**Background**

We build robot cells for plants that cut and stack felt, nonwovens, fibre mats and foam. Suction cups leak through these materials and drop them. We need a pneumatic needle gripper that pierces the material, carries it and lets it go cleanly. Our customers keep cells for many years, and their own fitters look after them. This is a middle-priced product: cost matters, but a dropped ply costs more.

**Goals**

- Carry 2 kg.
- Pierce to a depth of 6 mm. Versions for 4 mm and 2.5 mm should share nearly all their parts.
- Give at least 100 N of total piercing force at 6 bar, and complete the full travel at 2.5 bar.
- Move the needles at 500 mm/s or more.
- Leave no tip outside the contact face after release, and push the material off under power.
- Let a fitter change a needle with hexagon keys while the gripper stays on the robot.

**Constraints**

- Volume: 500 a year.
- Mounting: a post 30 mm square and 100 mm long, with four M5 screws on a 20 mm square.
- Contact patch: at most 35 x 35 mm, for narrow strips.
- Size: at most 165 mm wide and 35 mm from front to back, without fittings. The contact face lies at most 60 mm below the mounting face.
- Mass: at most 350 g.
- Air: filtered, 2.5 to 6 bar, from one 5/2 valve through two 4 mm tubes with M5 fittings. Proof pressure is 8 bar.
- Sensing: our stock 4 mm round-slot cylinder switches must fit as an option.
- Environment: -10 to 60 °C, indoors, with loose fibres in the air.

The designer's answer:

**What the needles must do**

The load is 2 kg, or 20 N. I double it for the robot's acceleration, to 40 N. The needles must also enter dense felt with 100 N in total, and come out again under power.

Straight vertical needles would let the material slide off. One slanted set would hold it, but would also push it sideways: 100 N at 30 degrees to the face has 87 N along the face. Two opposed sets cancel that push, and they cross under the face and lock the material.

I set the needles at 30 degrees to the face. At 45 degrees the travel for 6 mm of depth would fall from 12 to 8.5 mm, but the part of the weight that pulls along the needle would rise from 0.50 to 0.71. Grip matters more. With 1 mm of sinking for the tips, each side travels 13 mm.

**Fitting two cylinders into 165 mm**

A cylinder in line with its needles would be simplest. Along the slope it needs 23.5 mm of guide, 13 mm of travel, about 10 mm of carrier and 43 mm of cylinder. Both sides make 2 x 89.5 x cos 30 = 155 mm, and the slanted cylinder ends add about 12 mm. That is 167 mm, just over the limit, and a frame would still have to bridge the carrier's travel to hold the cylinder. So I fold each drive: the cylinder lies above its needles with its rod pointing outward, and pulls a yoke and needle block inward. The width is then about 147 mm withdrawn and 125 mm right out.

A single upright cylinder with links would tie the sides together, but it adds pivots that wear among loose fibres. Here only the shared air couples the two sides.

The fold has a price. The rod axis lies 14.6 mm above the middle of the needles, so every thrust also tries to tilt the carrier.

It also needs height. With 50 mm between the faces, the barrels would rise about 2 mm above the mounting face and the withdrawn yokes about 6 mm; they would clear the 30 mm post, but hit a wide plate. The body is therefore 57 mm high, which adds 17 g and leaves the yokes 1 mm below the mounting face.

**Bore, thrust and the tilting moment**

Piercing uses the rod side. A 16 mm bore and 6 mm rod give 173 mm², or 104 N at 6 bar. I allow 8 N for seals and a friction coefficient of 0.08 for the bearings. The guide band and the rod bush are 16 mm apart when withdrawn, so (103.7 - 8) / (1 + 2 x 0.08 x 14.6 / 16) leaves about 83 N a side. A 12 mm bore with the same rod would leave 37 N a side, 75 N in total, which is too little.

A spring return would take thrust away and push off weakly. The cylinders are double-acting, with 121 N on each piston for withdrawing. If the needles jam right out as they start back, about 104 N of that reaches them after friction, a moment of 104 x 14.6 = 1.5 N m. Jammed near the withdrawn end, they get 98 N, and each bearing carries 98 x 14.6 / 16, or about 90 N. On the 4 mm wide band that is 90 / (16 x 4) = 1.4 MPa. The band sits at the very rear of the piston to keep this span.

**Twelve needles that must miss each other**

Each side has two rows of three at 9 mm pitch. Opposing thin ends pass 2.1 to 2.2 mm apart, centre to centre. At 1.2 mm diameter they clear by 0.9 mm or more; full 2 mm shanks would clear by only 0.1 mm. The shank stays at 2 mm because its guides are up to 22 mm long, and a 1.3 mm hole of that depth is hard to ream.

With 40 N shared by twelve, each needle carries 2.9 N square to itself. Taken 7 mm from the root of the thin end, that gives 2.9 x 7 / 0.17 mm³, about 120 MPa, which is low for hardened 420 stainless. The needles run in reamed 2.1 mm holes in the body and float in 2.2 mm holes in the block, so the guides alone place them. They also keep the carrier from turning.

**Holding the yoke on a 6 mm rod**

The rod is stainless 303. Near its outer end it is hollow, and 1.5 N m on 18.8 mm³ gives about 80 MPa. Two flats, 5 mm across, key it into the yoke. An M3 screw of class 10.9 at 1.8 N m clamps it with about 3 kN, and stretches in a relief 8 mm deep. I estimate that the joint stays shut to 2.5 N m, still to be tested.

The clamp puts about 210 MPa on the yoke, and the moment adds about 105 MPa at the edge. That is beyond 6061, so the yoke is 7075. The rod's end face carries the same stress, so its bar must be cold drawn, not soft.

**Air without loose hoses**

Two M5 ports in the rear face feed galleries inside the body. The lower port feeds both rear chambers, which withdraw the needles. The upper one feeds both rod sides through a passage in each barrel's top wall. Holes of 1 mm act as throttles, and O-rings seal the joints to the body. There are no cables unless switches are fitted. A magnet in each piston works the optional switches in the barrel's side slots.

**Depth set by one plate**

A plate behind the piston ends the inward stroke. It is 1 mm thick for 6 mm depth, 5 mm for 4 mm and 8 mm for 2.5 mm; only this plate and its screw change. Nitrile bumpers meet both stops. Each is cut open, so that air reaches the whole piston face at the start.

**Making 500 a year**

The body is milled from 6061 bar and hard anodised. A casting would need a die, and the guides, pockets and glands would still be machined. Each cylinder seat is finished in one setting with its needle guides.

The barrels are cut from our own 6063 extrusion, so the belly and switch slots need no milling. The needle blocks are milled from 6061 too. Pistons, collars, spacer plates and a red cap for the front face are turned in aluminium. Needles are headed from wire, hardened and ground. Seals, bushes, bands, magnets, circlips, dowels and screws are bought. The front face also has two M3 holes, 20 mm apart. They take the tip cover, a tray bent from 1 mm steel sheet that is packed with each gripper, with two M3 x 5 screws. It is 10 mm deep inside, so tips 6 mm out stay 4 mm clear of its floor. Its front wall reaches up to the two holes and is cut out round the red cap. The model does not have the tray yet.

**Assembly and needle changes**

Piston and rod are built first, then slid into the barrel with the collar and held by a circlip. The finished cylinder goes on its O-rings and dowel with two M3 screws. The loaded needle carrier is fed into the guides and pulled home by the rod screw.

To change a needle, the fitter removes that screw, draws the carrier off and opens its one other screw. A depth change also needs circlip pliers.

**Check against the brief**

- 2 kg: the needles carry it, at about 120 MPa under the doubled load; the material's tear strength decides the rest, to be tested.
- Depth: met, 6 mm, with 4 and 2.5 mm by plate and screw.
- Piercing force: met by calculation, 166 N at the weakest point of the stroke against 100 N.
- Full travel at 2.5 bar: about 31 N a side is left; to be tested.
- 500 mm/s: depends on the throttles; to be tested.
- Release: met at nominal sizes with clean guides, but missed among loose fibres until long runs show that no needle sticks; tips stop about 0.85 mm inside their holes, measured along the needle, as the heads have 0.15 mm of play; the length tolerances from the contact face through barrel and collar to the tip must still be summed against this. The return is powered.
- Needle change: met, with hexagon keys.
- Mounting and air fittings: met, four M5 threads on a 20 mm square and two M5 ports.
- Air from one 5/2 valve: missed, as safe use needs two more valves, described below; still to be agreed.
- Switches: the slots fit them; whether the magnets trip them reliably is to be tested.
- Contact patch: met, 30 x 29 mm inside its chamfers (limit 35 x 35).
- Size: met, about 147 mm wide (limit 165), 31 mm deep (35) and 57 mm between faces (60).
- Mass: met, about 330 g from the model's volumes (limit 350).
- 8 bar proof and -10 to 60 °C: to be tested.
- Volume: milling and turning suit 500 a year, but 1000 barrels use only 43 m of extrusion, so its die and minimum order must be checked. Cost: not costed; parts and assembly must be priced before release.
- Many years of use: not shown; an endurance run must set when fitters renew seals, bands and bushes.

Weak spots remain. The needles have no wipers, so fibres can enter the guides. A wiper at the face would have to close behind each tip and still let the 2 mm shank through; its form is still to be worked out, and the model has none. Before delivery, long runs among loose fibres must show that every needle still withdraws fully; if one sticks, it holds back its carrier, all six tips of that side can stay out, and the guides must change. Where the long guides cross, the web between them is 0.5 mm; a trial body must show that drill and reamer do not break through. Without air, only seal friction holds the carriers. The fitting instructions therefore call for a non-return valve ahead of the 5/2 valve, which must itself keep its position without current; how long the trapped air holds a swinging 2 kg ply is to be tested before delivery. The tips are unguarded, and the gap between yoke and barrel closes from 18 to 5 mm, so both lines must be vented before handling. The instructions also call for a 3/2 valve between those two valves: one position passes the supply, and the other shuts the supply off and lets the air out. It too must keep its position without current, so that a power cut neither empties the lines under a carried ply nor fills them while someone is at the gripper. The brief has only the 5/2 valve, so the cell's builders must still agree to the other two. The finished cell's gate must stay locked until the needles have been sent back and this valve has emptied both lines. Tips that a jam leaves out get the tip cover before anyone works near them. A mounting plate wider than 120 mm would keep the carriers from being drawn off, so the gripper would have to come off the robot for a needle change.

design.py (build123d, millimetres) builds the pieces and their assembly, and ends with product, the parts list, where each made piece names the folder of its shop programs. Its other words: bodies: what moves as one, the first standing still; joins: how the copies of a body hold; joints: a tree, each at 0 in the pose drawn; flexible: thin and springy; stops: copies that meet at the end of a range; order: each copy with the way it comes from, and how far; show: about six seconds of the product at work; stands: false if it is held, hung or bolted down; mounted: what a wall, door or bench holds; yearly: how many are made in a year; spec: the ratings, loads, sizes and flows of such a product; drives: what moves each axis; tools: tool points with their payload; tolerances: datums, sizes and fits that matter, by piece.

FILE: design.py
"""Pneumatic needle gripper: two cylinders in a V drive twelve crossing needles out of the contact face."""

import math

from build123d import *


# Each side has its own frame, with its origin in the middle of the contact face:
# x runs across the gripper, y up and square to the needles, z outward along them.
ANGLE = 30  # needles to the contact face
SIN, COS = math.sin(math.radians(ANGLE)), math.cos(math.radians(ANGLE))
STROKE = 6  # depth of the tips below the face, in the deepest of the three versions
FULL_OUT = round(STROKE / SIN, 1)
SUNK = 1  # withdrawn tips lie this far inside their holes
TRAVEL = FULL_OUT + SUNK
OUT = {"right": 8.5, "left": 10}
WORKING_BAR, PROOF_BAR = 6, 8

# Shop standards
EDGE = 0.5  # chamfer on outside edges
MOUTH, SMALL_EDGE = 0.3, 0.2  # chamfers at holes and on small edges
DRILL_POINT = 140
M3, M3_CORE, M3_CLEAR, M3_PITCH = 3, 2.5, 3.4, 0.5
M5, M5_CORE = 5, 4.2
RUN_OUT = 1  # tap drill beyond an M3 thread
WASHER_D, WASHER_T = 7, 0.5  # captive washer of ISO 10644 M3
SUNK_HEAD_D = 6.72  # ISO 10642 M3
DOWEL_D, DOWEL_L = 2, 6  # ISO 2338
DOWEL_SLIP, DOWEL_DRILL = 2.05, 1.9  # the hole in the mating piece, and the drill before either reamer
DOWEL_REAMED, DOWEL_DRILLED = 3.4, 4  # depths
CORD, GLAND_DEPTH, GLAND_W = 1.5, 1.2, 2.1  # static O-rings and their glands
RAMP = 30  # slope of each step that a seal passes
RAMP_RUN = 1 / math.tan(math.radians(RAMP))

# Needles
NEEDLE_D, END_D, POINT_L, TIP_D = 2, 1.2, 3, 0.2  # the shank, and the thinner end that pierces
END_L, SHOULDER_L = 10, 1  # withdrawn, 3.2 of a short needle's shank and 9.9 of a long one's stay in their guides
HEAD_D, HEAD_T = 2.8, 1
NEEDLE_PITCH, NEEDLES_IN_ROW = 9, 3
LOW_ROW, HIGH_ROW = (3.4, -4.6), (-1.3, 1.4)  # the middle needle of each row
LOW_NEEDLES, HIGH_NEEDLES = ([(x + (k - 1) * NEEDLE_PITCH, y) for k in range(NEEDLES_IN_ROW)] for x, y in (LOW_ROW, HIGH_ROW))
GUIDE_D = 2.1  # reamed
LEAD_IN_D, LEAD_IN_L = 2.5, 4  # the long guide holes start wider

# Body
FACE, HEIGHT = 30, 57  # the mounting face lies above the withdrawn yokes
SEAT, NECK = 23.5, 28  # z of the cylinder's seat, y of the neck's underside
FLANK = -FACE / 2 * SIN  # y of the lower flank
MOUNT_SQUARE, MOUNT_THREAD, MOUNT_DEPTH = 20, 8, 9.5
CAP_AT, CAP_D, CAP_PROUD = 25, 17.5, 1
RECESS_CHAMFER = 0.75
RECESS_DEPTH, BOND_GAP = 2.5, 0.15
FRONT_HOLES = [(-10, 17), (10, 17)]
FRONT_THREAD, FRONT_RUN_OUT = 4.5, 0.75  # they end short of the pilots' pockets
PORTS = {"withdraw": 15, "extend": 30}  # heights of the two M5 air ports in the rear face, a spanner's swing apart
PORT_THREAD, PORT_DEPTH = 6.5, 17
PILOT_POCKET, PILOT_PLAY, PILOT_L, PILOT_GAP = 18, 0.06, 9.5, 0.1  # each barrel's bore runs on into the body, in a pilot
PILOT_DEPTH = PILOT_L + PILOT_GAP
GALLERY_D, GALLERY_L = 2.5, 16  # from the seat, through the pocket's floor to the withdraw port
PILOT_RING_BORE, PILOT_RING_DEPTH = 3, GLAND_DEPTH - PILOT_GAP  # its O-ring, under the pilot's end
PILOT_RING_D = PILOT_RING_BORE + 2 * CORD
FEED_D, FEED_L = 1.7, 7.5  # from the seat to the extend port
TRANSFER_BORE, TRANSFER_CORD, TRANSFER_DEPTH = 1.5, 1, 0.8  # its O-ring, with 0.95 of the barrel's face outside it
TRANSFER_D = TRANSFER_BORE + 2 * TRANSFER_CORD
SEAT_THREAD = 6.5

# Barrel; its z starts at the seat
AXIS = 13  # y of the piston rod
WIDTH, BARREL_L = 29, 33.5
BARREL_TOP, BARREL_UNDER, BARREL_CORNER = 27.5, 5.5, 1
BELLY, BELLY_W, BELLY_R = 3.3, 17, 1.5
SLOT_AT, SLOT_D, SLOT_MOUTH, SLOT_LIP = (12.2, 13.5), 4.2, 3, 0.4  # round slot for 4 mm cylinder switches
SLOTS = [(side * SLOT_AT[0], SLOT_AT[1]) for side in (-1, 1)]
BARREL_SCREWS = [(-10, 21.5), (10, 21.5)]
COUNTERBORE_D = 6
COUNTERBORE_DEPTH, BARREL_SCREW_L = 4, 35
BARREL_DOWEL = (11, 7.5)  # clocks the barrel about its pilot
PILOT_D = PILOT_POCKET - PILOT_PLAY
PASSAGE, PLUG_CHAMFER = 24.5, 0.75  # y of the air passage to the rod side, and the chamfer round its plug
PASSAGE_D, PASSAGE_L, CROSS_AT = 2, 21.5, 23  # drilled from the rod end to meet the feed; z of its cross hole
THROTTLE_D = 1  # the cross hole and the hole in the floor limit the piston's speed
BALL_D, BALL_GRIP, BALL_SUNK = 2.5, 0.05, 0.1  # balls, pressed in with sealant, plug the passage and its cross hole
BALL_SEAT_D, BALL_SEAT_L, BALL_DRILL, BALL_DRILLED = BALL_D - BALL_GRIP, 2.6, 2.3, 3.1  # their reamed seats
MOUTH_D = 17
BORE, FLOOR_T = 16, 1.5
FLOOR = FLOOR_T - PILOT_L
# The bore widens in two ramps, so that the piston seal clears the cross hole, and the collar's O-ring the circlip's groove
COLLAR_SEAT, BORE_END, COLLAR_SEAT_END = 16.5, 21, 29.5
COLLAR_SEAT_AT, MOUTH_AT = BORE_END + (COLLAR_SEAT - BORE) / 2 * RAMP_RUN, COLLAR_SEAT_END + (MOUTH_D - COLLAR_SEAT) / 2 * RAMP_RUN
CLIP_GROOVE_D, CLIP_GROOVE_W, CLIP_LAND = 17.8, 1.1, 1.2  # DIN 472 17 x 1
CLIP_T, CLIP_LUG, CLIP_BACK, CLIP_HOLE, CLIP_GAP = 1, 3.9, 2.1, 1.7, 4.4  # the ring as fitted
CLIP_AT = BARREL_L - CLIP_LAND - CLIP_T

# Collar; its z starts at its nose. The bush lies in the grease behind the rod seal, whose outer lip wipes the rod
BUSH_D, BUSH_L, BUSH_SEAT, BUSH_JOINT = 8, 4, 4.1, 0.15
ROD_SEAL_D, ROD_SEAL_L, ROD_GLAND_W, ROD_GLAND_WALL = 9.2, 2.4, 2.8, 0.7
ROD_SEAL_LIP, WIPER_L, WIPER_HOLE = 0.15, 0.8, 7  # its lips stand this far proud before fitting
ROD_GLAND_AT = BUSH_SEAT + ROD_GLAND_WALL
COLLAR_L = ROD_GLAND_AT + ROD_GLAND_W + ROD_GLAND_WALL
COLLAR_AT = CLIP_AT - COLLAR_L
COLLAR_D, FLANGE_D, COLLAR_BORE, COLLAR_PLAY = COLLAR_SEAT - 0.02, 16.9, 6.3, 0.2
NOSE_D, NOSE_L, COLLAR_SEAL_AT = 14.5, 1.2, 3
FLANGE_AT = COLLAR_SEAT_END - COLLAR_AT + COLLAR_PLAY
FLANGE_CONE_L = (FLANGE_D - COLLAR_D) / 2 * RAMP_RUN

# Bumpers, one on each face of the piston
BUMPER_D, BUMPER_BORE, BUMPER_T, BUMPER_SUNK = 12, 9, 1, 0.3
BUMPER_VENT = 2  # each ring is cut open and its gap kept free of glue, so that the air reaches the piston's whole face on its stop

# Spacer plate, under the piston's screw; it ends the inward travel, and the withdrawn place is the same in all versions
SPACER_T = 1  # 5 thick gives 4 mm of stroke, and 8 thick 2.5 mm, each with a longer screw
SPACER_AT = FLOOR + BUMPER_T
HUB_SOCKET, HUB_PLAY, HUB_L, SPACER_GAP = 9, 0.05, 2, 0.1
BOSS_D, BOSS_L = BUMPER_BORE - 0.1, 0.5  # centres the rear bumper

# Piston, with the guide band at its very rear
PISTON_AT = SPACER_AT + SPACER_T + SPACER_GAP
PISTON_D, PISTON_L = 15.6, COLLAR_AT - TRAVEL - (BUMPER_T - BUMPER_SUNK) - PISTON_AT
BAND_T, BAND_W, BAND_PLAY, BAND_SPLIT = 1, 4, 0.04, 1
PISTON_SEAL_BORE, PISTON_SEAL_W, PISTON_SEAL_LIP, PISTON_SEAL_WAIST = 11, 1.8, 0.15, 1
PISTON_GLAND_AT, PISTON_GLAND_W = 5.2, 2.2
MAGNET_D, MAGNET_BORE, MAGNET_T, MAGNET_PLAY = 12, 6, 3, 0.2
MAGNET_AT = PISTON_L - BUMPER_SUNK - MAGNET_T
SOCKET_D, ROD_AT = 5.8, 3.4  # the rod's socket and its floor
PISTON_SCREW_L, SCREW_SUNK = 10, 0.1

# Piston rod
ROD, ROD_PLAY = 6, 0.03
ROD_D = ROD - ROD_PLAY
ROD_L, ROD_THREAD = 42, 7
SPIGOT_D, SPIGOT_L, SPIGOT_RUN_OUT = SOCKET_D - ROD_PLAY, PISTON_L - ROD_AT, 0.3  # passes the magnet's smallest bore, 5.9
FLATS_AF, FLATS_L = 5, 1.3  # they key the rod to the yoke, lie out of the plane of bending, and end in ramps
LEAD_T, LEAD_L = 0.2, 0.55  # 20 degree lead-in for the rod seal
RELIEF_D, RELIEF_L, RELIEF_EDGE, YOKE_THREAD = 3.2, 8, 0.1, 15  # the rod screw stretches in the relief, and so keeps its preload

# Needle block and yoke; the z of each starts at its inner face
CARRIER_UNDER, BLOCK_TOP, BLOCK_L = -8.5, 5, 16.5
CHANNEL_W, CHANNEL_FLOOR, CHANNEL_R = 18, 3, 2  # clears the barrel's belly
FLOAT_D = 2.2  # the needles float in the block, and take their places from the guides
POCKET_D, POCKET_DEPTH = 3, 1.15  # room for a needle's head
BLOCK_SCREW = (0, -2)
BLOCK_THREAD = 10
BLOCK_DOWELS = [(-8, BLOCK_SCREW[1]), (8, BLOCK_SCREW[1])]
YOKE_T, EAR_T, FOOT_TOP, EAR_TOP, EAR_R, YOKE_EDGE = 11, 5.5, 2, 18.5, 9, 0.8
EAR_CHAMFER_FROM, CHAMFER_OFFSET = 6.5, 0.3  # the chamfer inside the ear runs out above the foot
SPOT_D, ROD_SPOT = 7.3, 3  # counterbores for screw and washer
BLOCK_SPOT, CARRIER_SCREW_L = 4.5, 16
KEY_W, KEY_L, KEY_R, KEY_DEPTH = FLATS_AF + 0.1, 7, 2, 1  # socket for the rod's flats; along its length the needles align the yoke

# Along the side's z, with the needles right out
ROD_END = SEAT + PISTON_AT + ROD_AT + ROD_L
YOKE_AT = ROD_END - KEY_DEPTH + EAR_T - YOKE_T
SHORT_NEEDLE_L, LONG_NEEDLE_L = (round(YOKE_AT + FULL_OUT + y * COS / SIN, 1) for _, y in (LOW_ROW, HIGH_ROW))

SIDES = {"right": Plane((0, 0, 0), (0, 1, 0), (COS, 0, SIN)), "left": Plane((0, 0, 0), (0, -1, 0), (-COS, 0, SIN))}
UP = (Align.CENTER, Align.CENTER, Align.MIN)
DOWN = (Align.CENTER, Align.CENTER, Align.MAX)
FLIPPED = Rot(180, 0, 0)


def point_length(d):
    return d / 2 / math.tan(math.radians(DRILL_POINT / 2))


def turned(*outline):
    """The solid of a half section, given as (radius, z)."""
    with BuildPart() as solid:
        with BuildSketch(Plane.XZ):
            with BuildLine():
                Polyline(*outline, close=True)
            make_face()
        revolve(axis=Axis.Z)
    return solid.part


def hole(*steps, mouth=MOUTH, pointed=True):
    """A hole down from z = 0 in steps of (diameter, depth), with a chamfer at its mouth and the drill's point at its end."""
    radius = steps[0][0] / 2
    outline, top = [(0, 0), *([(radius + mouth, 0)] if mouth else [])], mouth
    for d, depth in steps:
        outline += [(d / 2, -top), (d / 2, -depth)]
        top = depth
    return turned(*outline, (0, -top - pointed * point_length(steps[-1][0])))


def tapped_m3(depth, run_out=RUN_OUT):
    return hole((M3, depth), (M3_CORE, depth + run_out))


def dowel_hole(d):
    return hole((d, DOWEL_REAMED), (DOWEL_DRILL, DOWEL_DRILLED))


def ball_seat(mouth):
    return hole((BALL_SEAT_D, BALL_SEAT_L), (BALL_DRILL, BALL_DRILLED), mouth=mouth)


def underside():
    """The plane z = 0, looking down, for holes that are symmetric about x = 0."""
    return Plane((0, 0, 0), (-1, 0, 0), (0, 0, -1))


def body_outline(seat=SEAT, neck=NECK):
    """Corners of the front face as (x, z), anticlockwise from the contact face."""
    shoulder, corner = ((seat * COS - y * SIN, seat * SIN + y * COS) for y in (FLANK, neck))
    half = [(FACE / 2, 0), shoulder, corner, (FACE / 2, (neck - FLANK) / COS), (FACE / 2, HEIGHT)]
    return half + [(-x, z) for x, z in reversed(half)]


def make_body():
    with BuildPart() as body:
        with BuildSketch(Plane.XZ):
            Polygon(*body_outline(), align=None)
        extrude(amount=FACE / 2, both=True)
        chamfer([e for f in body.faces().filter_by(Plane.XZ) for e in f.edges()], EDGE)
        # front: the cap's recess and two M3 holes
        with Locations(Plane.XZ.offset(FACE / 2)):
            with Locations((0, CAP_AT)):
                add(hole((CAP_D, RECESS_DEPTH), mouth=RECESS_CHAMFER, pointed=False), mode=Mode.SUBTRACT)
            with Locations(*FRONT_HOLES):
                add(tapped_m3(FRONT_THREAD, FRONT_RUN_OUT), mode=Mode.SUBTRACT)
        # rear: air ports for M5 fittings with a flat sealing ring
        with Locations(Plane((0, FACE / 2, 0), (-1, 0, 0), (0, 1, 0))):
            with Locations(*[(0, z) for z in PORTS.values()]):
                add(hole((M5, PORT_THREAD), (M5_CORE, PORT_DEPTH)), mode=Mode.SUBTRACT)
        # top: mounting threads, M5 on a square
        with Locations(Plane.XY.offset(HEIGHT)):
            with GridLocations(MOUNT_SQUARE, MOUNT_SQUARE, 2, 2):
                add(hole((M5, MOUNT_THREAD), (M5_CORE, MOUNT_DEPTH)), mode=Mode.SUBTRACT)
        # seats: needle guides, the pilot's pocket, air galleries, the barrel's screws and dowel
        with Locations(*[side.offset(SEAT) for side in SIDES.values()]):
            with Locations(*LOW_NEEDLES):
                add(hole((GUIDE_D, FACE)), mode=Mode.SUBTRACT)
            with Locations(*HIGH_NEEDLES):
                add(hole((GUIDE_D, FACE)), mode=Mode.SUBTRACT)
                add(hole((LEAD_IN_D, LEAD_IN_L), mouth=0), mode=Mode.SUBTRACT)
            with Locations((0, AXIS)):
                add(hole((PILOT_POCKET, PILOT_DEPTH), (PILOT_RING_D, PILOT_DEPTH + PILOT_RING_DEPTH), (GALLERY_D, GALLERY_L), mouth=SMALL_EDGE), mode=Mode.SUBTRACT)
            with Locations((0, PASSAGE)):
                add(hole((TRANSFER_D, TRANSFER_DEPTH), (FEED_D, FEED_L), mouth=0), mode=Mode.SUBTRACT)
            with Locations(*BARREL_SCREWS):
                add(tapped_m3(SEAT_THREAD), mode=Mode.SUBTRACT)
            with Locations(BARREL_DOWEL):
                add(dowel_hole(DOWEL_D), mode=Mode.SUBTRACT)
    return body.part


def make_cap():
    with BuildPart() as cap:
        Cylinder((CAP_D - BOND_GAP) / 2, RECESS_DEPTH + CAP_PROUD, align=UP)
        chamfer(cap.edges().filter_by(GeomType.CIRCLE), EDGE)
    return cap.part


def barrel_envelope():
    """The extruded section without its sensor slots."""
    with BuildSketch() as section:
        with Locations((0, BARREL_UNDER)):
            Rectangle(WIDTH, BARREL_TOP - BARREL_UNDER, align=(Align.CENTER, Align.MIN))
        chamfer(section.vertices(), BARREL_CORNER)
        with Locations((0, BELLY)):
            Rectangle(BELLY_W, AXIS - BELLY, align=(Align.CENTER, Align.MIN))
        fillet(section.vertices().group_by(Axis.Y)[0], BELLY_R)
    return section.sketch


def sensor_slots():
    x, y = SLOT_AT
    half, side = SLOT_MOUTH / 2, WIDTH / 2
    lip = [(x, half), (side - SLOT_LIP, half), (side + SLOT_LIP, half + 2 * SLOT_LIP)]
    with BuildSketch() as slots:
        with Locations(SLOT_AT):
            Circle(SLOT_D / 2)
        Polygon(*[(a, y - b) for a, b in lip], *[(a, y + b) for a, b in reversed(lip)], align=None)
        mirror(about=Plane.YZ)
    return slots.sketch


def make_barrel():
    bore, seat, mouth, groove, land = BORE / 2, COLLAR_SEAT / 2, MOUTH_D / 2, CLIP_GROOVE_D / 2, BARREL_L - CLIP_LAND
    with BuildPart() as barrel:
        extrude(barrel_envelope(), amount=BARREL_L)
        chamfer(barrel.edges().group_by(Axis.Z)[-1], EDGE)
        chamfer(barrel.edges().group_by(Axis.Z)[0], MOUTH)
        extrude(sensor_slots(), amount=BARREL_L, dir=(0, 0, 1), mode=Mode.SUBTRACT)
        with Locations((0, AXIS)):
            Cylinder(PILOT_D / 2, PILOT_L, align=DOWN)
        chamfer(barrel.edges().group_by(Axis.Z)[0], EDGE)
        # blind bore, the collar's seat, the circlip's groove, and the rear chamber's throttle
        with Locations((0, AXIS)):
            add(turned((0, FLOOR), (bore, FLOOR), (bore, BORE_END), (seat, COLLAR_SEAT_AT), (seat, COLLAR_SEAT_END), (mouth, MOUTH_AT),
                       (mouth, land - CLIP_GROOVE_W), (groove, land - CLIP_GROOVE_W), (groove, land), (mouth, land),
                       (mouth, BARREL_L - MOUTH), (mouth + MOUTH, BARREL_L), (0, BARREL_L)), mode=Mode.SUBTRACT)
            Cylinder(THROTTLE_D / 2, PILOT_L, align=DOWN, mode=Mode.SUBTRACT)
        # rod end: the slots' chamfers, screw holes, and the air passage with the seat of its plug
        with Locations(Plane.XY.offset(BARREL_L)):
            with Locations(*SLOTS):
                add(hole((SLOT_D, 2 * EDGE), mouth=EDGE, pointed=False), mode=Mode.SUBTRACT)
            with Locations(*BARREL_SCREWS):
                add(hole((COUNTERBORE_D, COUNTERBORE_DEPTH), (M3_CLEAR, BARREL_L)), mode=Mode.SUBTRACT)
            with Locations((0, PASSAGE)):
                add(ball_seat(PLUG_CHAMFER), mode=Mode.SUBTRACT)
                add(hole((PASSAGE_D, PASSAGE_L), (FEED_D, BARREL_L), mouth=0), mode=Mode.SUBTRACT)
        # cross hole from the passage into the rod side
        with Locations(Plane((0, BARREL_TOP, CROSS_AT), z_dir=(0, 1, 0))):
            add(ball_seat(MOUTH), mode=Mode.SUBTRACT)
            add(hole((THROTTLE_D, BARREL_TOP - AXIS), mouth=0), mode=Mode.SUBTRACT)
        with Locations(Location(BARREL_DOWEL) * FLIPPED):
            add(dowel_hole(DOWEL_SLIP), mode=Mode.SUBTRACT)
    return barrel.part


def groove(outside, floor, at, width):
    """The ring that a groove takes out between two diameters."""
    return turned((floor / 2, at), (outside / 2, at), (outside / 2, at + width), (floor / 2, at + width))


def make_piston():
    with BuildPart() as piston:
        Cylinder(PISTON_D / 2, PISTON_L, align=UP)
        chamfer(piston.edges().group_by(Axis.Z)[-1], MOUTH)
        add(groove(BORE, BORE - 2 * BAND_T, 0, BAND_W), mode=Mode.SUBTRACT)
        chamfer(piston.edges().group_by(Axis.Z)[0], SMALL_EDGE)
        add(groove(BORE, PISTON_SEAL_BORE, PISTON_GLAND_AT, PISTON_GLAND_W), mode=Mode.SUBTRACT)
        # front: the pocket for magnet and bumper, and the rod's socket
        with Locations((0, 0, PISTON_L)):
            add(hole((MAGNET_D + MAGNET_PLAY, PISTON_L - MAGNET_AT), (M3_CLEAR, PISTON_L), mouth=SMALL_EDGE), mode=Mode.SUBTRACT)
        with Locations((0, 0, MAGNET_AT)):
            add(hole((SOCKET_D, MAGNET_AT - ROD_AT), pointed=False), mode=Mode.SUBTRACT)
        # rear: the socket for the spacer plate's hub
        with Locations(underside()):
            add(hole((HUB_SOCKET, HUB_L - SPACER_GAP), pointed=False), mode=Mode.SUBTRACT)
    return piston.part


def make_piston_rod():
    flat, end = FLATS_AF / 2, ROD_L - FLATS_L
    with BuildPart() as rod:
        add(turned((0, 0), (SPIGOT_D / 2, 0), (SPIGOT_D / 2, SPIGOT_L), (ROD_D / 2, SPIGOT_L + SPIGOT_RUN_OUT),
                   (ROD_D / 2, ROD_L - LEAD_L), (ROD_D / 2 - LEAD_T, ROD_L), (0, ROD_L)))
        chamfer(rod.edges().group_by(Axis.Z)[0], SMALL_EDGE)
        with Locations(underside()):
            add(tapped_m3(ROD_THREAD), mode=Mode.SUBTRACT)
        with Locations((0, 0, ROD_L)):
            add(hole((RELIEF_D, RELIEF_L), (M3, YOKE_THREAD), (M3_CORE, YOKE_THREAD + RUN_OUT), mouth=RELIEF_EDGE), mode=Mode.SUBTRACT)
        # flats
        with BuildSketch(Plane.XZ):
            Polygon((flat, ROD_L), (flat, end), (ROD, end - (ROD - flat) * RAMP_RUN), (ROD, ROD_L), align=None)
            mirror(about=Plane.YZ)
        extrude(amount=ROD, both=True, mode=Mode.SUBTRACT)
    return rod.part


def make_collar():
    with BuildPart() as collar:
        add(turned((0, 0), (NOSE_D / 2 - SMALL_EDGE, 0), (NOSE_D / 2, SMALL_EDGE), (NOSE_D / 2, NOSE_L),
                   (COLLAR_D / 2 - MOUTH, NOSE_L), (COLLAR_D / 2, NOSE_L + MOUTH), (COLLAR_D / 2, FLANGE_AT), (FLANGE_D / 2, FLANGE_AT + FLANGE_CONE_L),
                   (FLANGE_D / 2, COLLAR_L - SMALL_EDGE), (FLANGE_D / 2 - SMALL_EDGE, COLLAR_L), (0, COLLAR_L)))
        add(groove(MOUTH_D, COLLAR_SEAT - 2 * GLAND_DEPTH, COLLAR_SEAL_AT, GLAND_W), mode=Mode.SUBTRACT)
        with Locations(underside()):
            add(hole((BUSH_D, BUSH_SEAT), (COLLAR_BORE, COLLAR_L)), mode=Mode.SUBTRACT)
        add(groove(ROD_SEAL_D, ROD, ROD_GLAND_AT, ROD_GLAND_W), mode=Mode.SUBTRACT)
        with Locations((0, 0, COLLAR_L)):
            add(hole((WIPER_HOLE, 2 * ROD_GLAND_WALL), mouth=SMALL_EDGE, pointed=False), mode=Mode.SUBTRACT)
    return collar.part


def make_spacer_plate():
    """z = 0 is the face on which the rear bumper lies."""
    with BuildPart() as plate:
        Cylinder(PISTON_D / 2, SPACER_T, align=UP)
        chamfer(plate.edges().filter_by(GeomType.CIRCLE), SMALL_EDGE)
        Cylinder((HUB_SOCKET - HUB_PLAY) / 2, SPACER_T + HUB_L, align=UP)
        chamfer(plate.edges().group_by(Axis.Z)[-1], MOUTH)
        Cylinder(BOSS_D / 2, BOSS_L, align=DOWN)
        with Locations(underside().offset(BOSS_L)):
            add(hole((M3_CLEAR, BOSS_L + SPACER_T + HUB_L), mouth=(SUNK_HEAD_D - M3_CLEAR) / 2 + SCREW_SUNK), mode=Mode.SUBTRACT)
    return plate.part


def block_outline():
    with BuildSketch() as outline:
        with Locations((0, CARRIER_UNDER)):
            Rectangle(WIDTH, BLOCK_TOP - CARRIER_UNDER, align=(Align.CENTER, Align.MIN))
        chamfer(outline.vertices(), EDGE)
    return outline.sketch


def make_needle_block():
    with BuildPart() as block:
        extrude(block_outline(), amount=BLOCK_L)
        chamfer([e for f in block.faces().filter_by(Plane.XY) for e in f.edges()], EDGE)
        with BuildSketch():
            with Locations((0, CHANNEL_FLOOR)):
                RectangleRounded(CHANNEL_W, CHANNEL_W, CHANNEL_R, align=(Align.CENTER, Align.MIN))
        extrude(amount=BLOCK_L, mode=Mode.SUBTRACT)
        # pockets for the needles' heads; those of the high row open to the top
        with BuildSketch(Plane.XY.offset(BLOCK_L)):
            with Locations(*LOW_NEEDLES):
                Circle(POCKET_D / 2)
            for x, y in HIGH_NEEDLES:
                SlotCenterPoint((x, BLOCK_TOP), (x, y), POCKET_D)
        extrude(amount=-POCKET_DEPTH, mode=Mode.SUBTRACT)
        with Locations(Plane.XY.offset(BLOCK_L)):
            with Locations(*LOW_NEEDLES, *HIGH_NEEDLES):
                add(hole((FLOAT_D, BLOCK_L), mouth=0), mode=Mode.SUBTRACT)
            with Locations(BLOCK_SCREW):
                add(tapped_m3(BLOCK_THREAD), mode=Mode.SUBTRACT)
            with Locations(*BLOCK_DOWELS):
                add(dowel_hole(DOWEL_D), mode=Mode.SUBTRACT)
    return block.part


def yoke_outline():
    with BuildSketch() as outline:
        with Locations((0, CARRIER_UNDER)):
            Rectangle(WIDTH, EAR_TOP - CARRIER_UNDER, align=(Align.CENTER, Align.MIN))
        fillet(outline.vertices().group_by(Axis.Y)[-1], EAR_R)
        chamfer(outline.vertices().group_by(Axis.Y)[0], EDGE)
    return outline.sketch


def ear_chamfer():
    """What the chamfer inside the ear takes away: a bevel round the ear that runs out in a cone at each end."""
    inner, reach = YOKE_T - EAR_T, YOKE_EDGE + CHAMFER_OFFSET
    with BuildPart() as kept:
        extrude(Pos(0, 0, inner) * yoke_outline(), amount=EAR_T)
        chamfer(kept.edges().group_by(Axis.Z)[0], YOKE_EDGE)
    with BuildPart() as bevel:
        with Locations((0, EAR_CHAMFER_FROM, inner)):
            Box(2 * WIDTH, WIDTH, YOKE_EDGE, align=(Align.CENTER, Align.MIN, Align.MIN))
        add(kept.part, mode=Mode.SUBTRACT)
        with Locations(*[(side * (WIDTH / 2 + CHAMFER_OFFSET), EAR_CHAMFER_FROM, inner) for side in (-1, 1)]):
            Cone(reach, 0, reach, arc_size=180, align=None, rotation=(0, 0, 180))
    return bevel.part


def make_yoke():
    with BuildPart() as yoke:
        extrude(yoke_outline(), amount=YOKE_T)
        chamfer(yoke.edges().group_by(Axis.Z)[-1], YOKE_EDGE)
        with Locations((0, FOOT_TOP)):
            Box(2 * WIDTH, WIDTH, YOKE_T - EAR_T, align=(Align.CENTER, Align.MIN, Align.MIN), mode=Mode.SUBTRACT)
        chamfer(yoke.edges().group_by(Axis.Z)[0], EDGE)
        add(ear_chamfer(), mode=Mode.SUBTRACT)
        # socket for the rod's flats
        with BuildSketch(Plane.XY.offset(YOKE_T - EAR_T)):
            with Locations((0, AXIS)):
                RectangleRounded(KEY_W, KEY_L, KEY_R)
        extrude(amount=KEY_DEPTH, mode=Mode.SUBTRACT)
        chamfer(yoke.edges(Select.LAST).group_by(Axis.Z)[0], SMALL_EDGE)
        with Locations(Plane.XY.offset(YOKE_T)):
            for at, depth in (((0, AXIS), ROD_SPOT), (BLOCK_SCREW, BLOCK_SPOT)):
                with Locations(at):
                    add(hole((SPOT_D, depth), (M3_CLEAR, YOKE_T), mouth=0), mode=Mode.SUBTRACT)
        with Locations(underside()):
            with Locations(*BLOCK_DOWELS):
                add(dowel_hole(DOWEL_SLIP), mode=Mode.SUBTRACT)
    return yoke.part


def needle(length):
    """z = 0 is the top of the head."""
    with BuildPart() as pin:
        Cylinder(HEAD_D / 2, HEAD_T, align=DOWN)
        with Locations((0, 0, -length)):
            add(turned((0, 0), (TIP_D / 2, 0), (END_D / 2, POINT_L), (END_D / 2, END_L), (NEEDLE_D / 2, END_L + SHOULDER_L), (NEEDLE_D / 2, length), (0, length)))
    return pin.part


def make_short_needle():
    return needle(SHORT_NEEDLE_L)


def make_long_needle():
    return needle(LONG_NEEDLE_L)


# Bought parts

def hexagon_socket(across_flats, depth):
    with BuildPart() as socket:
        with BuildSketch():
            RegularPolygon(across_flats / 2, 6, major_radius=False)
        extrude(amount=-depth)
    return socket.part


def m3_shank(length):
    return [(M3 / 2, 0.36 - length), (M3 / 2 - 0.36, -length), (0, -length)]


def make_cap_screw(length):
    with BuildPart() as screw:
        add(turned((0, 3), (2.45, 3), (2.75, 2.7), (2.75, 0), (M3 / 2, 0), *m3_shank(length)))
        with Locations((0, 0, 3)):
            add(hexagon_socket(2.5, 1.65), mode=Mode.SUBTRACT)
    return screw.part


def make_piston_screw():
    with BuildPart() as screw:
        add(turned((0, 0), (SUNK_HEAD_D / 2, 0), (M3 / 2, (M3 - SUNK_HEAD_D) / 2), *m3_shank(PISTON_SCREW_L)))
        add(hexagon_socket(2, 1.3), mode=Mode.SUBTRACT)
    return screw.part


def make_carrier_screw():
    with BuildPart() as screw:
        add(make_cap_screw(CARRIER_SCREW_L))
        Cylinder(WASHER_D / 2, WASHER_T, align=DOWN)
    return screw.part


def make_dowel():
    with BuildPart() as dowel:
        Cylinder(DOWEL_D / 2, DOWEL_L, align=UP)
        chamfer(dowel.edges().filter_by(GeomType.CIRCLE), SMALL_EDGE)
    return dowel.part


def make_ball():
    with BuildPart() as ball:
        Sphere(BALL_D / 2)
    return ball.part


def make_o_ring(bore, cord):
    with BuildPart() as ring:
        Torus((bore + cord) / 2, cord / 2)  # at its free size; the groove stretches it and squeezes it by 15 to 20 %
    return ring.part


def make_piston_seal():
    """A slim profile seal with a bead inside and outside; at its free size"""
    middle, height = (BORE + PISTON_SEAL_BORE) / 4, (BORE - PISTON_SEAL_BORE) / 2 + 2 * PISTON_SEAL_LIP
    notch = (PISTON_SEAL_W - PISTON_SEAL_WAIST) / 2
    with BuildPart() as seal:
        with BuildSketch(Plane.XZ):
            with Locations((middle, 0)):
                SlotOverall(height, PISTON_SEAL_W)
                with GridLocations(0, PISTON_SEAL_W, 1, 2):
                    Circle(notch, mode=Mode.SUBTRACT)
        revolve(axis=Axis.Z)
    return seal.part


def make_rod_seal():
    """z = 0 is the heel; two lips open towards the air and the third wipes the rod; at its free size"""
    inner, outer, lip, length = ROD / 2, ROD_SEAL_D / 2, ROD_SEAL_LIP, ROD_SEAL_L
    with BuildPart() as seal:
        add(turned((outer - lip, 0), (outer - lip, -length / 2), (outer + lip, lip - length), (outer - 2 * lip, -length), ((inner + outer) / 2, -length / 2),
                   (inner + 2 * lip, -length), (inner - lip, lip - length), (inner + lip, -length / 2), (inner + lip, 0),
                   (inner - lip, WIPER_L - lip), (inner + lip, WIPER_L), (inner + 3 * lip, 0)))
    return seal.part


def make_bumper():
    with BuildPart() as bumper:
        Cylinder(BUMPER_D / 2, BUMPER_T, align=UP)
        Hole(BUMPER_BORE / 2)
        with Locations((BUMPER_D / 2, 0)):
            Box(BUMPER_D / 2, BUMPER_VENT, BUMPER_T, align=UP, mode=Mode.SUBTRACT)
    return bumper.part


def make_guide_band():
    with BuildPart() as band:
        add(groove(BORE - BAND_PLAY, BORE - 2 * BAND_T, 0, BAND_W))
        with Locations((BORE / 2, 0)):
            Box(BORE / 2, BAND_SPLIT, BAND_W, align=UP, mode=Mode.SUBTRACT)
    return band.part


def make_magnet():
    with BuildPart() as magnet:
        add(groove(MAGNET_D, MAGNET_BORE, 0, MAGNET_T))
        fillet(magnet.edges().filter_by(GeomType.CIRCLE), SMALL_EDGE)
    return magnet.part


def make_rod_bush():
    with BuildPart() as bush:
        add(groove(BUSH_D, ROD, 0, BUSH_L))
        chamfer(bush.edges().filter_by(GeomType.CIRCLE), SMALL_EDGE)
        with Locations((BUSH_D / 2, 0)):
            Box(BUSH_D / 2, BUSH_JOINT, BUSH_L, align=UP, mode=Mode.SUBTRACT)  # the strip's joint, away from the load
    return bush.part


def make_circlip():
    outer = CLIP_GROOVE_D / 2
    reach, across = outer - CLIP_LUG + CLIP_HOLE, CLIP_GAP / 2 + CLIP_HOLE
    turn = math.asin(across / reach)
    with BuildPart() as ring:
        with BuildSketch() as flat:
            Circle(outer + CLIP_BACK)
            with Locations((0, -0.2 * CLIP_BACK)):
                Circle(outer - 0.8 * CLIP_BACK, mode=Mode.SUBTRACT)  # the ring thins towards its lugs
            with Locations(Rot(0, 0, math.degrees(turn))):
                with Locations((-CLIP_GAP / 4, -outer)):
                    Rectangle(2 * CLIP_HOLE + CLIP_GAP / 2, 2 * CLIP_LUG)
            mirror(about=Plane.YZ)
            Circle(outer, mode=Mode.INTERSECT)
            Rectangle(CLIP_GAP, 2 * outer, align=(Align.CENTER, Align.MAX), mode=Mode.SUBTRACT)
            fillet(flat.vertices(), 0.2 * CLIP_BACK)
            with Locations(*[(side * across, -reach * math.cos(turn)) for side in (-1, 1)]):
                Circle(CLIP_HOLE / 2, mode=Mode.SUBTRACT)  # for the pliers
        extrude(amount=CLIP_T)
    return ring.part


# Places
FACE_Z = max(OUT.values()) * SIN + TIP_D / 2 * COS  # the contact face, above the lowest tips
ORIGIN = Pos(0, 0, FACE_Z)
FIXED = {name: ORIGIN * side.location for name, side in SIDES.items()}
MOVING = {name: FIXED[name] * Pos(0, 0, FULL_OUT - OUT[name]) for name in SIDES}
ON_AXIS = [(0, AXIS)]
SPACER_Z, PISTON_Z, COLLAR_Z = SEAT + SPACER_AT, SEAT + PISTON_AT, SEAT + COLLAR_AT
BUSH_AT = BUSH_SEAT - BUSH_L
COLLAR_SEAL = COLLAR_SEAT - 2 * CORD  # bore of the O-ring


def on(frames, points, z):
    """Places at these points and this z, on the right side and then on the left."""
    return [frame * Pos(x, y, z) for frame in frames.values() for x, y in points]

if __name__ == "__main__":
    barrel, collar, piston, rod, spacer = make_barrel(), make_collar(), make_piston(), make_piston_rod(), make_spacer_plate()
    block, yoke, short_needle, long_needle = make_needle_block(), make_yoke(), make_short_needle(), make_long_needle()
    barrel_screw, carrier_screw, piston_screw = make_cap_screw(BARREL_SCREW_L), make_carrier_screw(), make_piston_screw()
    ball, dowel, bumper = make_ball(), make_dowel(), make_bumper()
    band, magnet, bush, circlip = make_guide_band(), make_magnet(), make_rod_bush(), make_circlip()
    piston_seal, rod_seal, collar_seal = make_piston_seal(), make_rod_seal(), make_o_ring(COLLAR_SEAL, CORD)
    transfer_ring, pilot_ring = make_o_ring(TRANSFER_BORE, TRANSFER_CORD), make_o_ring(PILOT_RING_BORE, CORD)
    outer = YOKE_AT + YOKE_T
    assembly = Compound(children=[
        ORIGIN * make_body(),  # Body-1
        ORIGIN * Pos(0, RECESS_DEPTH - FACE / 2, CAP_AT) * Rot(90, 0, 0) * make_cap(),  # Cap-1
        *[at * barrel for at in on(FIXED, [(0, 0)], SEAT)],  # Cylinder barrel
        *[at * barrel_screw for at in on(FIXED, BARREL_SCREWS, SEAT + BARREL_L - COUNTERBORE_DEPTH)],  # Barrel screw with thread lock
        *[at * dowel for at in on(FIXED, [BARREL_DOWEL], SEAT - DOWEL_L / 2)],  # Barrel dowel
        *[at * transfer_ring for at in on(FIXED, [(0, PASSAGE)], SEAT - TRANSFER_DEPTH / 2)],  # Transfer O-ring
        *[at * pilot_ring for at in on(FIXED, ON_AXIS, SEAT - PILOT_L - GLAND_DEPTH / 2)],  # Pilot O-ring
        *[at * ball for at in on(FIXED, [(0, PASSAGE)], SEAT + BARREL_L - BALL_SUNK - BALL_D / 2)],  # Passage plug
        *[at * ball for at in on(FIXED, [(0, BARREL_TOP - BALL_SUNK - BALL_D / 2)], SEAT + CROSS_AT)],  # Cross hole plug
        *[at * collar for at in on(FIXED, ON_AXIS, COLLAR_Z)],  # Collar
        *[at * bush for at in on(FIXED, ON_AXIS, COLLAR_Z + BUSH_AT)],  # Rod bush
        *[at * collar_seal for at in on(FIXED, ON_AXIS, COLLAR_Z + COLLAR_SEAL_AT + GLAND_W / 2)],  # Collar O-ring
        *[at * rod_seal for at in on(FIXED, ON_AXIS, COLLAR_Z + ROD_GLAND_AT + ROD_GLAND_W)],  # Rod seal
        *[at * circlip for at in on(FIXED, ON_AXIS, SEAT + CLIP_AT)],  # Circlip
        *[at * piston for at in on(MOVING, ON_AXIS, PISTON_Z)],  # Piston
        *[at * piston_seal for at in on(MOVING, ON_AXIS, PISTON_Z + PISTON_GLAND_AT + PISTON_GLAND_W / 2)],  # Piston seal
        *[at * band for at in on(MOVING, ON_AXIS, PISTON_Z)],  # Guide band
        *[at * magnet for at in on(MOVING, ON_AXIS, PISTON_Z + MAGNET_AT)],  # Ring magnet
        *[at * bumper for at in on(MOVING, ON_AXIS, PISTON_Z + MAGNET_AT + MAGNET_T)],  # Front bumper
        *[at * spacer for at in on(MOVING, ON_AXIS, SPACER_Z)],  # Spacer plate
        *[at * bumper for at in on(MOVING, ON_AXIS, SPACER_Z - BUMPER_T)],  # Rear bumper
        *[at * FLIPPED * piston_screw for at in on(MOVING, ON_AXIS, SPACER_Z - BOSS_L + SCREW_SUNK)],  # Piston screw with thread lock
        *[at * rod for at in on(MOVING, ON_AXIS, PISTON_Z + ROD_AT)],  # Piston rod
        *[at * yoke for at in on(MOVING, [(0, 0)], YOKE_AT)],  # Yoke
        *[at * carrier_screw for at in on(MOVING, ON_AXIS, outer - ROD_SPOT + WASHER_T)],  # Rod screw with thread lock
        *[at * block for at in on(MOVING, [(0, 0)], YOKE_AT - BLOCK_L)],  # Needle block
        *[at * dowel for at in on(MOVING, BLOCK_DOWELS, YOKE_AT - DOWEL_L / 2)],  # Block dowel
        *[at * carrier_screw for at in on(MOVING, [BLOCK_SCREW], outer - BLOCK_SPOT + WASHER_T)],  # Block screw with thread lock
        *[at * short_needle for at in on(MOVING, LOW_NEEDLES, YOKE_AT)],  # Short needle
        *[at * long_needle for at in on(MOVING, HIGH_NEEDLES, YOKE_AT)],  # Long needle
    ])


def copies(side, piece, each=1):
    """The names of one side's copies of a piece."""
    first = each * list(SIDES).index(side)
    return [f"{piece}-{first + k + 1}" for k in range(each)]


def copy(side, piece):
    return copies(side, piece)[0]


def point(side, x, y, z):
    return [round(v, 3) for v in (FIXED[side] * Pos(x, y, z)).position]


def carrier(side):
    single = ["Piston", "Piston seal", "Guide band", "Ring magnet", "Front bumper", "Rear bumper", "Spacer plate", PISTON_SCREW, "Piston rod",
              "Yoke", ROD_SCREW, "Needle block", YOKE_SCREW]
    return [*(copy(side, piece) for piece in single), *copies(side, "Block dowel", 2), *needles(side)]


def needles(side):
    return copies(side, "Short needle", NEEDLES_IN_ROW) + copies(side, "Long needle", NEEDLES_IN_ROW)


def side_joins(side):
    pairs = [("Passage plug", "Cylinder barrel", "press"), ("Cross hole plug", "Cylinder barrel", "press"),
             ("Rod bush", "Collar", "press"),  # it is sold oversize and takes its seat's size
             ("Circlip", "Cylinder barrel", "snap"),  # closed with pliers and let go into its groove
             ("Ring magnet", "Piston", "glue"), ("Front bumper", "Ring magnet", "glue"), ("Rear bumper", "Spacer plate", "glue"),
             ("Piston rod", "Piston", "glue")]  # anaerobic compound round the spigot seals the screw's hole between the two chambers
    # A dowel of m6 only just grips in H7; what keeps it is that both its holes are blind
    return [*([copy(side, a), copy(side, b), how] for a, b, how in pairs),
            [copy(side, "Barrel dowel"), "Body-1", "press"],
            *([dowel, copy(side, "Needle block"), "press"] for dowel in copies(side, "Block dowel", 2))]


def side_steps(side):
    outward, inward, above = list(SIDES[side].z_dir), list(-SIDES[side].z_dir), list(SIDES[side].y_dir)

    def put(piece, way=None, travel=0, each=1):
        names = [f"@{side} {piece[1:]}"] if piece.startswith("@") else copies(side, piece, each)
        return {"put": names, **({"from": way, "travel": travel} if way else {})}

    def group(name, *steps):
        return {"group": f"{side} {name}", "steps": list(steps)}

    # Bore, band, rod and all seals get lithium grease for pneumatics, NLGI 2, for life. The collar goes on over a fitting cone on the rod's end.
    return [
        group("piston", put("Piston"), put("Ring magnet", outward, 8), put("Front bumper", outward, 5), put("Piston rod", outward, 16),
              put("Piston seal", inward, 12), put("Guide band", inward, 8), put("Spacer plate", inward, 6), put(PISTON_SCREW, inward, 14),
              put("Rear bumper", inward, 5)),
        group("collar", put("Collar"), put("Rod bush", inward, 8), put("Rod seal", outward, 8), put("Collar O-ring", inward, 8)),
        group("cylinder", put("Cylinder barrel"), put("Cross hole plug", above, 5), put("Passage plug", outward, 6),
              put("@piston", outward, 45), put("@collar", outward, 24), put("Circlip", outward, 15)),
        put("Barrel dowel", outward, 18),
        put("Pilot O-ring", outward, 28),
        put("Transfer O-ring", outward, 18),
        put("@cylinder", outward, 30),
        put(BARREL_SCREW, outward, 40, each=2),
        group("carrier", put("Needle block"), put("Block dowel", outward, 6, each=2), {"put": needles(side), "from": outward, "travel": 75},
              put("Yoke", outward, 8), put(YOKE_SCREW, outward, 24)),
        put("@carrier", outward, 75),
        put(ROD_SCREW, outward, 22),
    ]


def air_flow(side, port, z):
    """From a port in the rear face to the chamber at this z of the barrel."""
    return {"of": "air", "bar": WORKING_BAR, "bore": THROTTLE_D,
            "in": [0, FACE / 2 - 1, round(FACE_Z + PORTS[port], 3)], "out": point(side, 0, AXIS - 5, SEAT + z)}


def both(out):
    """The joint values at which all tips stand this far out."""
    return {f"{side} needles": out - OUT[side] for side in SIDES}


def thrust(span):
    """N that reach the needles, while guide band and bush lie this far apart and carry the needles' offset."""
    return round((PULL - SEAL_DRAG) / (1 + 2 * BEARING_FRICTION * OFFSET / span))


def fit(d, z, size, at=(0, 0), **more):
    """The tolerance of a round face."""
    return {"at": [at[0] + d / 2, at[1], z], "size": size, **more}


def on_seats(*features):
    """The body's tolerances, given for one seat."""
    return [feature | {"at": list(side.from_local_coords(Vector(*feature["at"])))} for side in SIDES.values() for feature in features]


# The rod screws are tightened to 1.8 N m: 3 kN keep the rod's end shut up to 2.5 N m after settling, twice the needles' moment. All other M3: 1 N m.
BARREL_SCREW, PISTON_SCREW, ROD_SCREW, YOKE_SCREW = (f"{name} screw with thread lock" for name in ("Barrel", "Piston", "Rod", "Block"))
CARRIER_SCREW = {"bought": f"socket cap screw M3x{CARRIER_SCREW_L} with captive washer, ISO 10644", "material": "steel 10.9", "finish": "zinc steel", "grams": 1.5,
                 "threads": [{"male": True, "d": M3, "pitch": M3_PITCH, "from": [0, 0, -WASHER_T], "to": [0, 0, -CARRIER_SCREW_L]}]}
PULL = WORKING_BAR / 10 * math.pi / 4 * (BORE**2 - ROD**2)  # N on the piston's rod side, which does the piercing
SEAL_DRAG, BEARING_FRICTION = 8, 0.08  # N, and greased PTFE; estimates
OFFSET = AXIS - (LOW_ROW[1] + HIGH_ROW[1]) / 2
SPAN = COLLAR_AT + BUSH_AT + BUSH_L / 2 - (PISTON_AT + TRAVEL + BAND_W / 2)  # withdrawn
THRUST, MOST_THRUST = thrust(SPAN), thrust(SPAN + TRAVEL)  # at the start of the stroke and at its end
SPEED = 500  # mm/s at least, through the throttles; each bumper takes under 0.02 J
PAYLOAD = 2
ALUMINIUM, BLACK = "aluminium 6061-T6", "#1c1c1e black anodised aluminium"
NITRILE = {"material": "rubber NBR", "finish": "black rubber"}
BUMPER = {"bought": f"flat ring {BUMPER_BORE} x {BUMPER_D} x {BUMPER_T}, nitrile 90 Shore A, cut open", **NITRILE, "grams": 0.06}

# Supply: compressed air, 2.5 to 6 bar, from a 5/2 valve of the robot cell; there is no electric part.
# Each side pierces with 83 N at 6 bar and 50 N at 3.8 bar; 2.5 bar give full travel and 31 N, for light cloth.
# The extend port feeds both rod sides, the withdraw port both rear chambers.
# The tips and the gap between yoke and barrel are unguarded: vent both lines before handling it.
product = {
    "name": "Pneumatic needle gripper, 12 needles, 6 mm stroke",
    "yearly": 500,
    "pieces": {
        "Body": {"folder": "body", "material": ALUMINIUM, "finish": BLACK},
        "Cap": {"folder": "cap", "material": ALUMINIUM, "finish": "#9e1236 red anodised aluminium"},
        "Cylinder barrel": {"folder": "barrel", "material": "aluminium 6063-T6", "finish": "aluminium"},
        "Collar": {"folder": "collar", "material": ALUMINIUM, "finish": BLACK},
        "Piston": {"folder": "piston", "material": ALUMINIUM, "finish": "aluminium"},
        "Piston rod": {"folder": "piston_rod", "material": "stainless steel 303", "finish": "stainless steel"},
        "Spacer plate": {"folder": "spacer_plate", "material": ALUMINIUM, "finish": "aluminium"},
        "Yoke": {"folder": "yoke", "material": "aluminium 7075-T6", "finish": BLACK},  # bears the rod's narrow end
        "Needle block": {"folder": "needle_block", "material": ALUMINIUM, "finish": BLACK},
        "Short needle": {"folder": "short_needle", "material": "stainless steel 420", "finish": "polished stainless steel"},
        "Long needle": {"folder": "long_needle", "material": "stainless steel 420", "finish": "polished stainless steel"},
        BARREL_SCREW: {"bought": f"ISO4762 M3x{BARREL_SCREW_L}", "finish": "zinc steel"},
        ROD_SCREW: CARRIER_SCREW,
        YOKE_SCREW: CARRIER_SCREW,
        PISTON_SCREW: {"bought": f"ISO10642 M3x{PISTON_SCREW_L}"},
        "Barrel dowel": {"bought": f"ISO2338 {DOWEL_D}x{DOWEL_L}"},
        "Block dowel": {"bought": f"ISO2338 {DOWEL_D}x{DOWEL_L}"},
        "Passage plug": {"bought": f"BALL {BALL_D}"},
        "Cross hole plug": {"bought": f"BALL {BALL_D}"},
        "Piston seal": {"bought": f"pneumatic piston seal {BORE} x {PISTON_SEAL_BORE} x {PISTON_SEAL_W}, double-acting", **NITRILE, "grams": 0.2},
        "Rod seal": {"bought": f"pneumatic rod seal with wiper lip {ROD} x {ROD_SEAL_D} x {ROD_SEAL_L}", **NITRILE, "grams": 0.09},
        "Collar O-ring": {"bought": f"ORING {COLLAR_SEAL:g}x{CORD}", **NITRILE},
        "Pilot O-ring": {"bought": f"ORING {PILOT_RING_BORE}x{CORD}", **NITRILE},
        "Transfer O-ring": {"bought": f"ORING {TRANSFER_BORE}x{TRANSFER_CORD}", **NITRILE},
        "Front bumper": BUMPER,
        "Rear bumper": BUMPER,
        "Guide band": {"bought": "split piston guide ring 16 x 14 x 4, filled PTFE", "material": "PTFE", "finish": "brown plastic", "grams": 0.42, "flexible": True},
        "Ring magnet": {"bought": "ring magnet 12 x 6 x 3, magnetised along, neodymium", "material": "neodymium magnet", "finish": "nickel", "grams": 1.91},
        "Rod bush": {"bought": "wrapped composite bush 6 x 8 x 4", "material": "mild steel strip with sintered bronze and PTFE lining", "finish": "tin-plated steel", "grams": 0.66},
        "Circlip": {"bought": "bore circlip DIN 472 17 x 1, groove 17.8 x 1.1", "material": "spring steel", "finish": "blackened spring steel", "grams": 0.65, "flexible": True},
    },
    "bodies": {"body": ["Body-1"], **{f"{side} carrier": carrier(side) for side in SIDES}},
    "joins": [["Cap-1", "Body-1", "glue"],
              *(join for side in SIDES for join in side_joins(side))],
    "joints": [{"name": f"{side} needles", "type": "slide", "on": "body", "moves": f"{side} carrier", "at": point(side, 0, AXIS, SEAT + COLLAR_AT),
                "axis": list(-SIDES[side].z_dir), "range": [-SUNK - OUT[side], FULL_OUT - OUT[side]]} for side in SIDES],
    "stops": [{"joint": f"{side} needles", "at": out - OUT[side], "between": [copy(side, piece) for piece in pair]}
              for side in SIDES for out, *pair in ((-SUNK, "Front bumper", "Collar"), (FULL_OUT, "Rear bumper", "Cylinder barrel"))],
    "drives": [{"joint": f"{side} needles", "by": [copy(side, "Cylinder barrel"), copy(side, "Piston")], "rated": THRUST, "peak": MOST_THRUST, "speed": SPEED, "brake": False}
               for side in SIDES],
    "tools": [{"on": copies(side, "Long needle", NEEDLES_IN_ROW)[1], "at": point(side, *HIGH_ROW, YOKE_AT + FULL_OUT - OUT[side] - LONG_NEEDLE_L + POINT_L),
               "payload_kg": PAYLOAD / 2} for side in SIDES],
    "order": [{"put": ["Body-1"]}, {"put": ["Cap-1"], "from": [0, -1, 0], "travel": 6}, *(step for side in SIDES for step in side_steps(side))],
    "show": [{"move": both(-SUNK), "seconds": 1}, {"move": both(FULL_OUT), "seconds": 1}, {"move": both(FULL_OUT), "seconds": 1},
             {"move": both(-SUNK), "seconds": 1}, {"move": both(FULL_OUT), "seconds": 1}, {"move": {f"{side} needles": 0 for side in SIDES}, "seconds": 1}],
    # All sizes hold after coating. With its guides and the block's holes each 0.05 out, a needle still has 0.1 of play to spare.
    "tolerances": {
        "Body": {"general": "ISO 2768-mH", "features": on_seats(
            *(fit(GUIDE_D, SEAT - 2 * LEAD_IN_L, "H9", at, position=0.05) for at in LOW_NEEDLES + HIGH_NEEDLES),
            fit(PILOT_POCKET, SEAT - PILOT_L / 2, "H8", (0, AXIS), position=0.05), fit(DOWEL_D, SEAT - 2, "H7", BARREL_DOWEL, position=0.05),
            {"at": [(PILOT_POCKET + PILOT_RING_D) / 4, AXIS, SEAT - PILOT_DEPTH], "place": 0.04},  # the pilot's end stays clear, so that the barrel lies on its seat
            {"at": [(PILOT_RING_D + GALLERY_D) / 4, AXIS, SEAT - PILOT_DEPTH - PILOT_RING_DEPTH], "place": 0.04},
            {"at": [(TRANSFER_D + FEED_D) / 4, PASSAGE, SEAT - TRANSFER_DEPTH], "place": 0.04})},
        "Cylinder barrel": {"general": "ISO 2768-mH", "datums": [[0, BARREL_TOP - 1, 0], [0, AXIS, BORE_END / 2], [*BARREL_DOWEL, 2]], "features": [
            fit(BORE, BORE_END / 2, "H8", (0, AXIS), ra=0.4), fit(COLLAR_SEAT, COLLAR_SEAT_END - 2, "H8", (0, AXIS), ra=0.8),
            fit(PILOT_D, -PILOT_L / 2, "h8", (0, AXIS), position=0.1), {"at": [BORE / 4, AXIS, -PILOT_L], "place": 0.04},
            {"at": [BORE / 4, AXIS, FLOOR], "place": 0.1}, {"at": [(MOUTH_D + CLIP_GROOVE_D) / 4, AXIS, BARREL_L - CLIP_LAND], "place": 0.1},
            {"at": [0, BELLY, BARREL_L / 2], "place": 0.1}]},
        "Collar": {"general": "ISO 2768-fH", "features": [
            fit(BUSH_D, BUSH_SEAT / 2, "H7", position=0.02), fit(COLLAR_D, FLANGE_AT - 1, "h7"),
            fit(COLLAR_SEAT - 2 * GLAND_DEPTH, COLLAR_SEAL_AT + 1, "h9", ra=1.6), fit(ROD_SEAL_D, ROD_GLAND_AT + 1, "H9", ra=1.6)]},
        "Piston": {"general": "ISO 2768-fH", "features": [
            fit(PISTON_D, MAGNET_AT, "h9"), fit(BORE - 2 * BAND_T, BAND_W / 2, "h8"), fit(PISTON_SEAL_BORE, PISTON_GLAND_AT + 1, "h9", ra=1.6),
            fit(SOCKET_D, MAGNET_AT - 2, "H8", position=0.02), fit(HUB_SOCKET, HUB_L / 2, "H9")]},
        "Spacer plate": {"general": "ISO 2768-fH", "features": [fit(PISTON_D, SPACER_T / 2, "h9"), fit(HUB_SOCKET - HUB_PLAY, SPACER_T + HUB_L / 2, "h9")]},
        "Piston rod": {"general": "ISO 2768-fH", "features": [fit(ROD_D, ROD_L / 2, "h7", ra=0.2), fit(SPIGOT_D, SPIGOT_L / 2, "h8"),
                                                              *({"at": [side * FLATS_AF / 2, 0, ROD_L - FLATS_L / 2], "place": 0.02} for side in (-1, 1))]},
        "Yoke": {"general": "ISO 2768-fH", "features": [*(fit(DOWEL_SLIP, 2, "H8", at, position=0.02) for at in BLOCK_DOWELS),
                                                        *({"at": [side * KEY_W / 2, AXIS, YOKE_T - EAR_T + KEY_DEPTH / 2], "place": 0.02} for side in (-1, 1))]},
        "Needle block": {"general": "ISO 2768-fH", "features": [*(fit(FLOAT_D, BLOCK_L / 2, "H11", at, position=0.05) for at in LOW_NEEDLES + HIGH_NEEDLES),
                                                                *(fit(DOWEL_D, BLOCK_L - 2, "H7", at, position=0.02) for at in BLOCK_DOWELS)]},
        **{piece: {"general": "ISO 2768-fH", "features": [fit(NEEDLE_D, -SHORT_NEEDLE_L / 2, "h8", ra=0.4)]} for piece in ("Short needle", "Long needle")},
    },
    "stands": False,
    "mounted": ["Body-1"],
    "spec": {
        "grams": 330,
        "size": [None, FACE + CAP_PROUD, None],
        "celsius": [-10, 60],
        "mates": [["Body-1", "M5"], ["Body-1", f"holes {MOUNT_SQUARE}"]],
        "work": [{"drive": f"{side} needles", "by": "fluid", "out": f"{side} needles", "travel": TRAVEL, "newtons": 50, "rated": THRUST} for side in SIDES],
        "loads": [{"in": copy(side, "Cylinder barrel"), "bar": PROOF_BAR} for side in SIDES],
        "flows": [air_flow(side, port, z) for side in SIDES for port, z in (("extend", COLLAR_AT - 2), ("withdraw", FLOOR + 0.5))],
    },
}
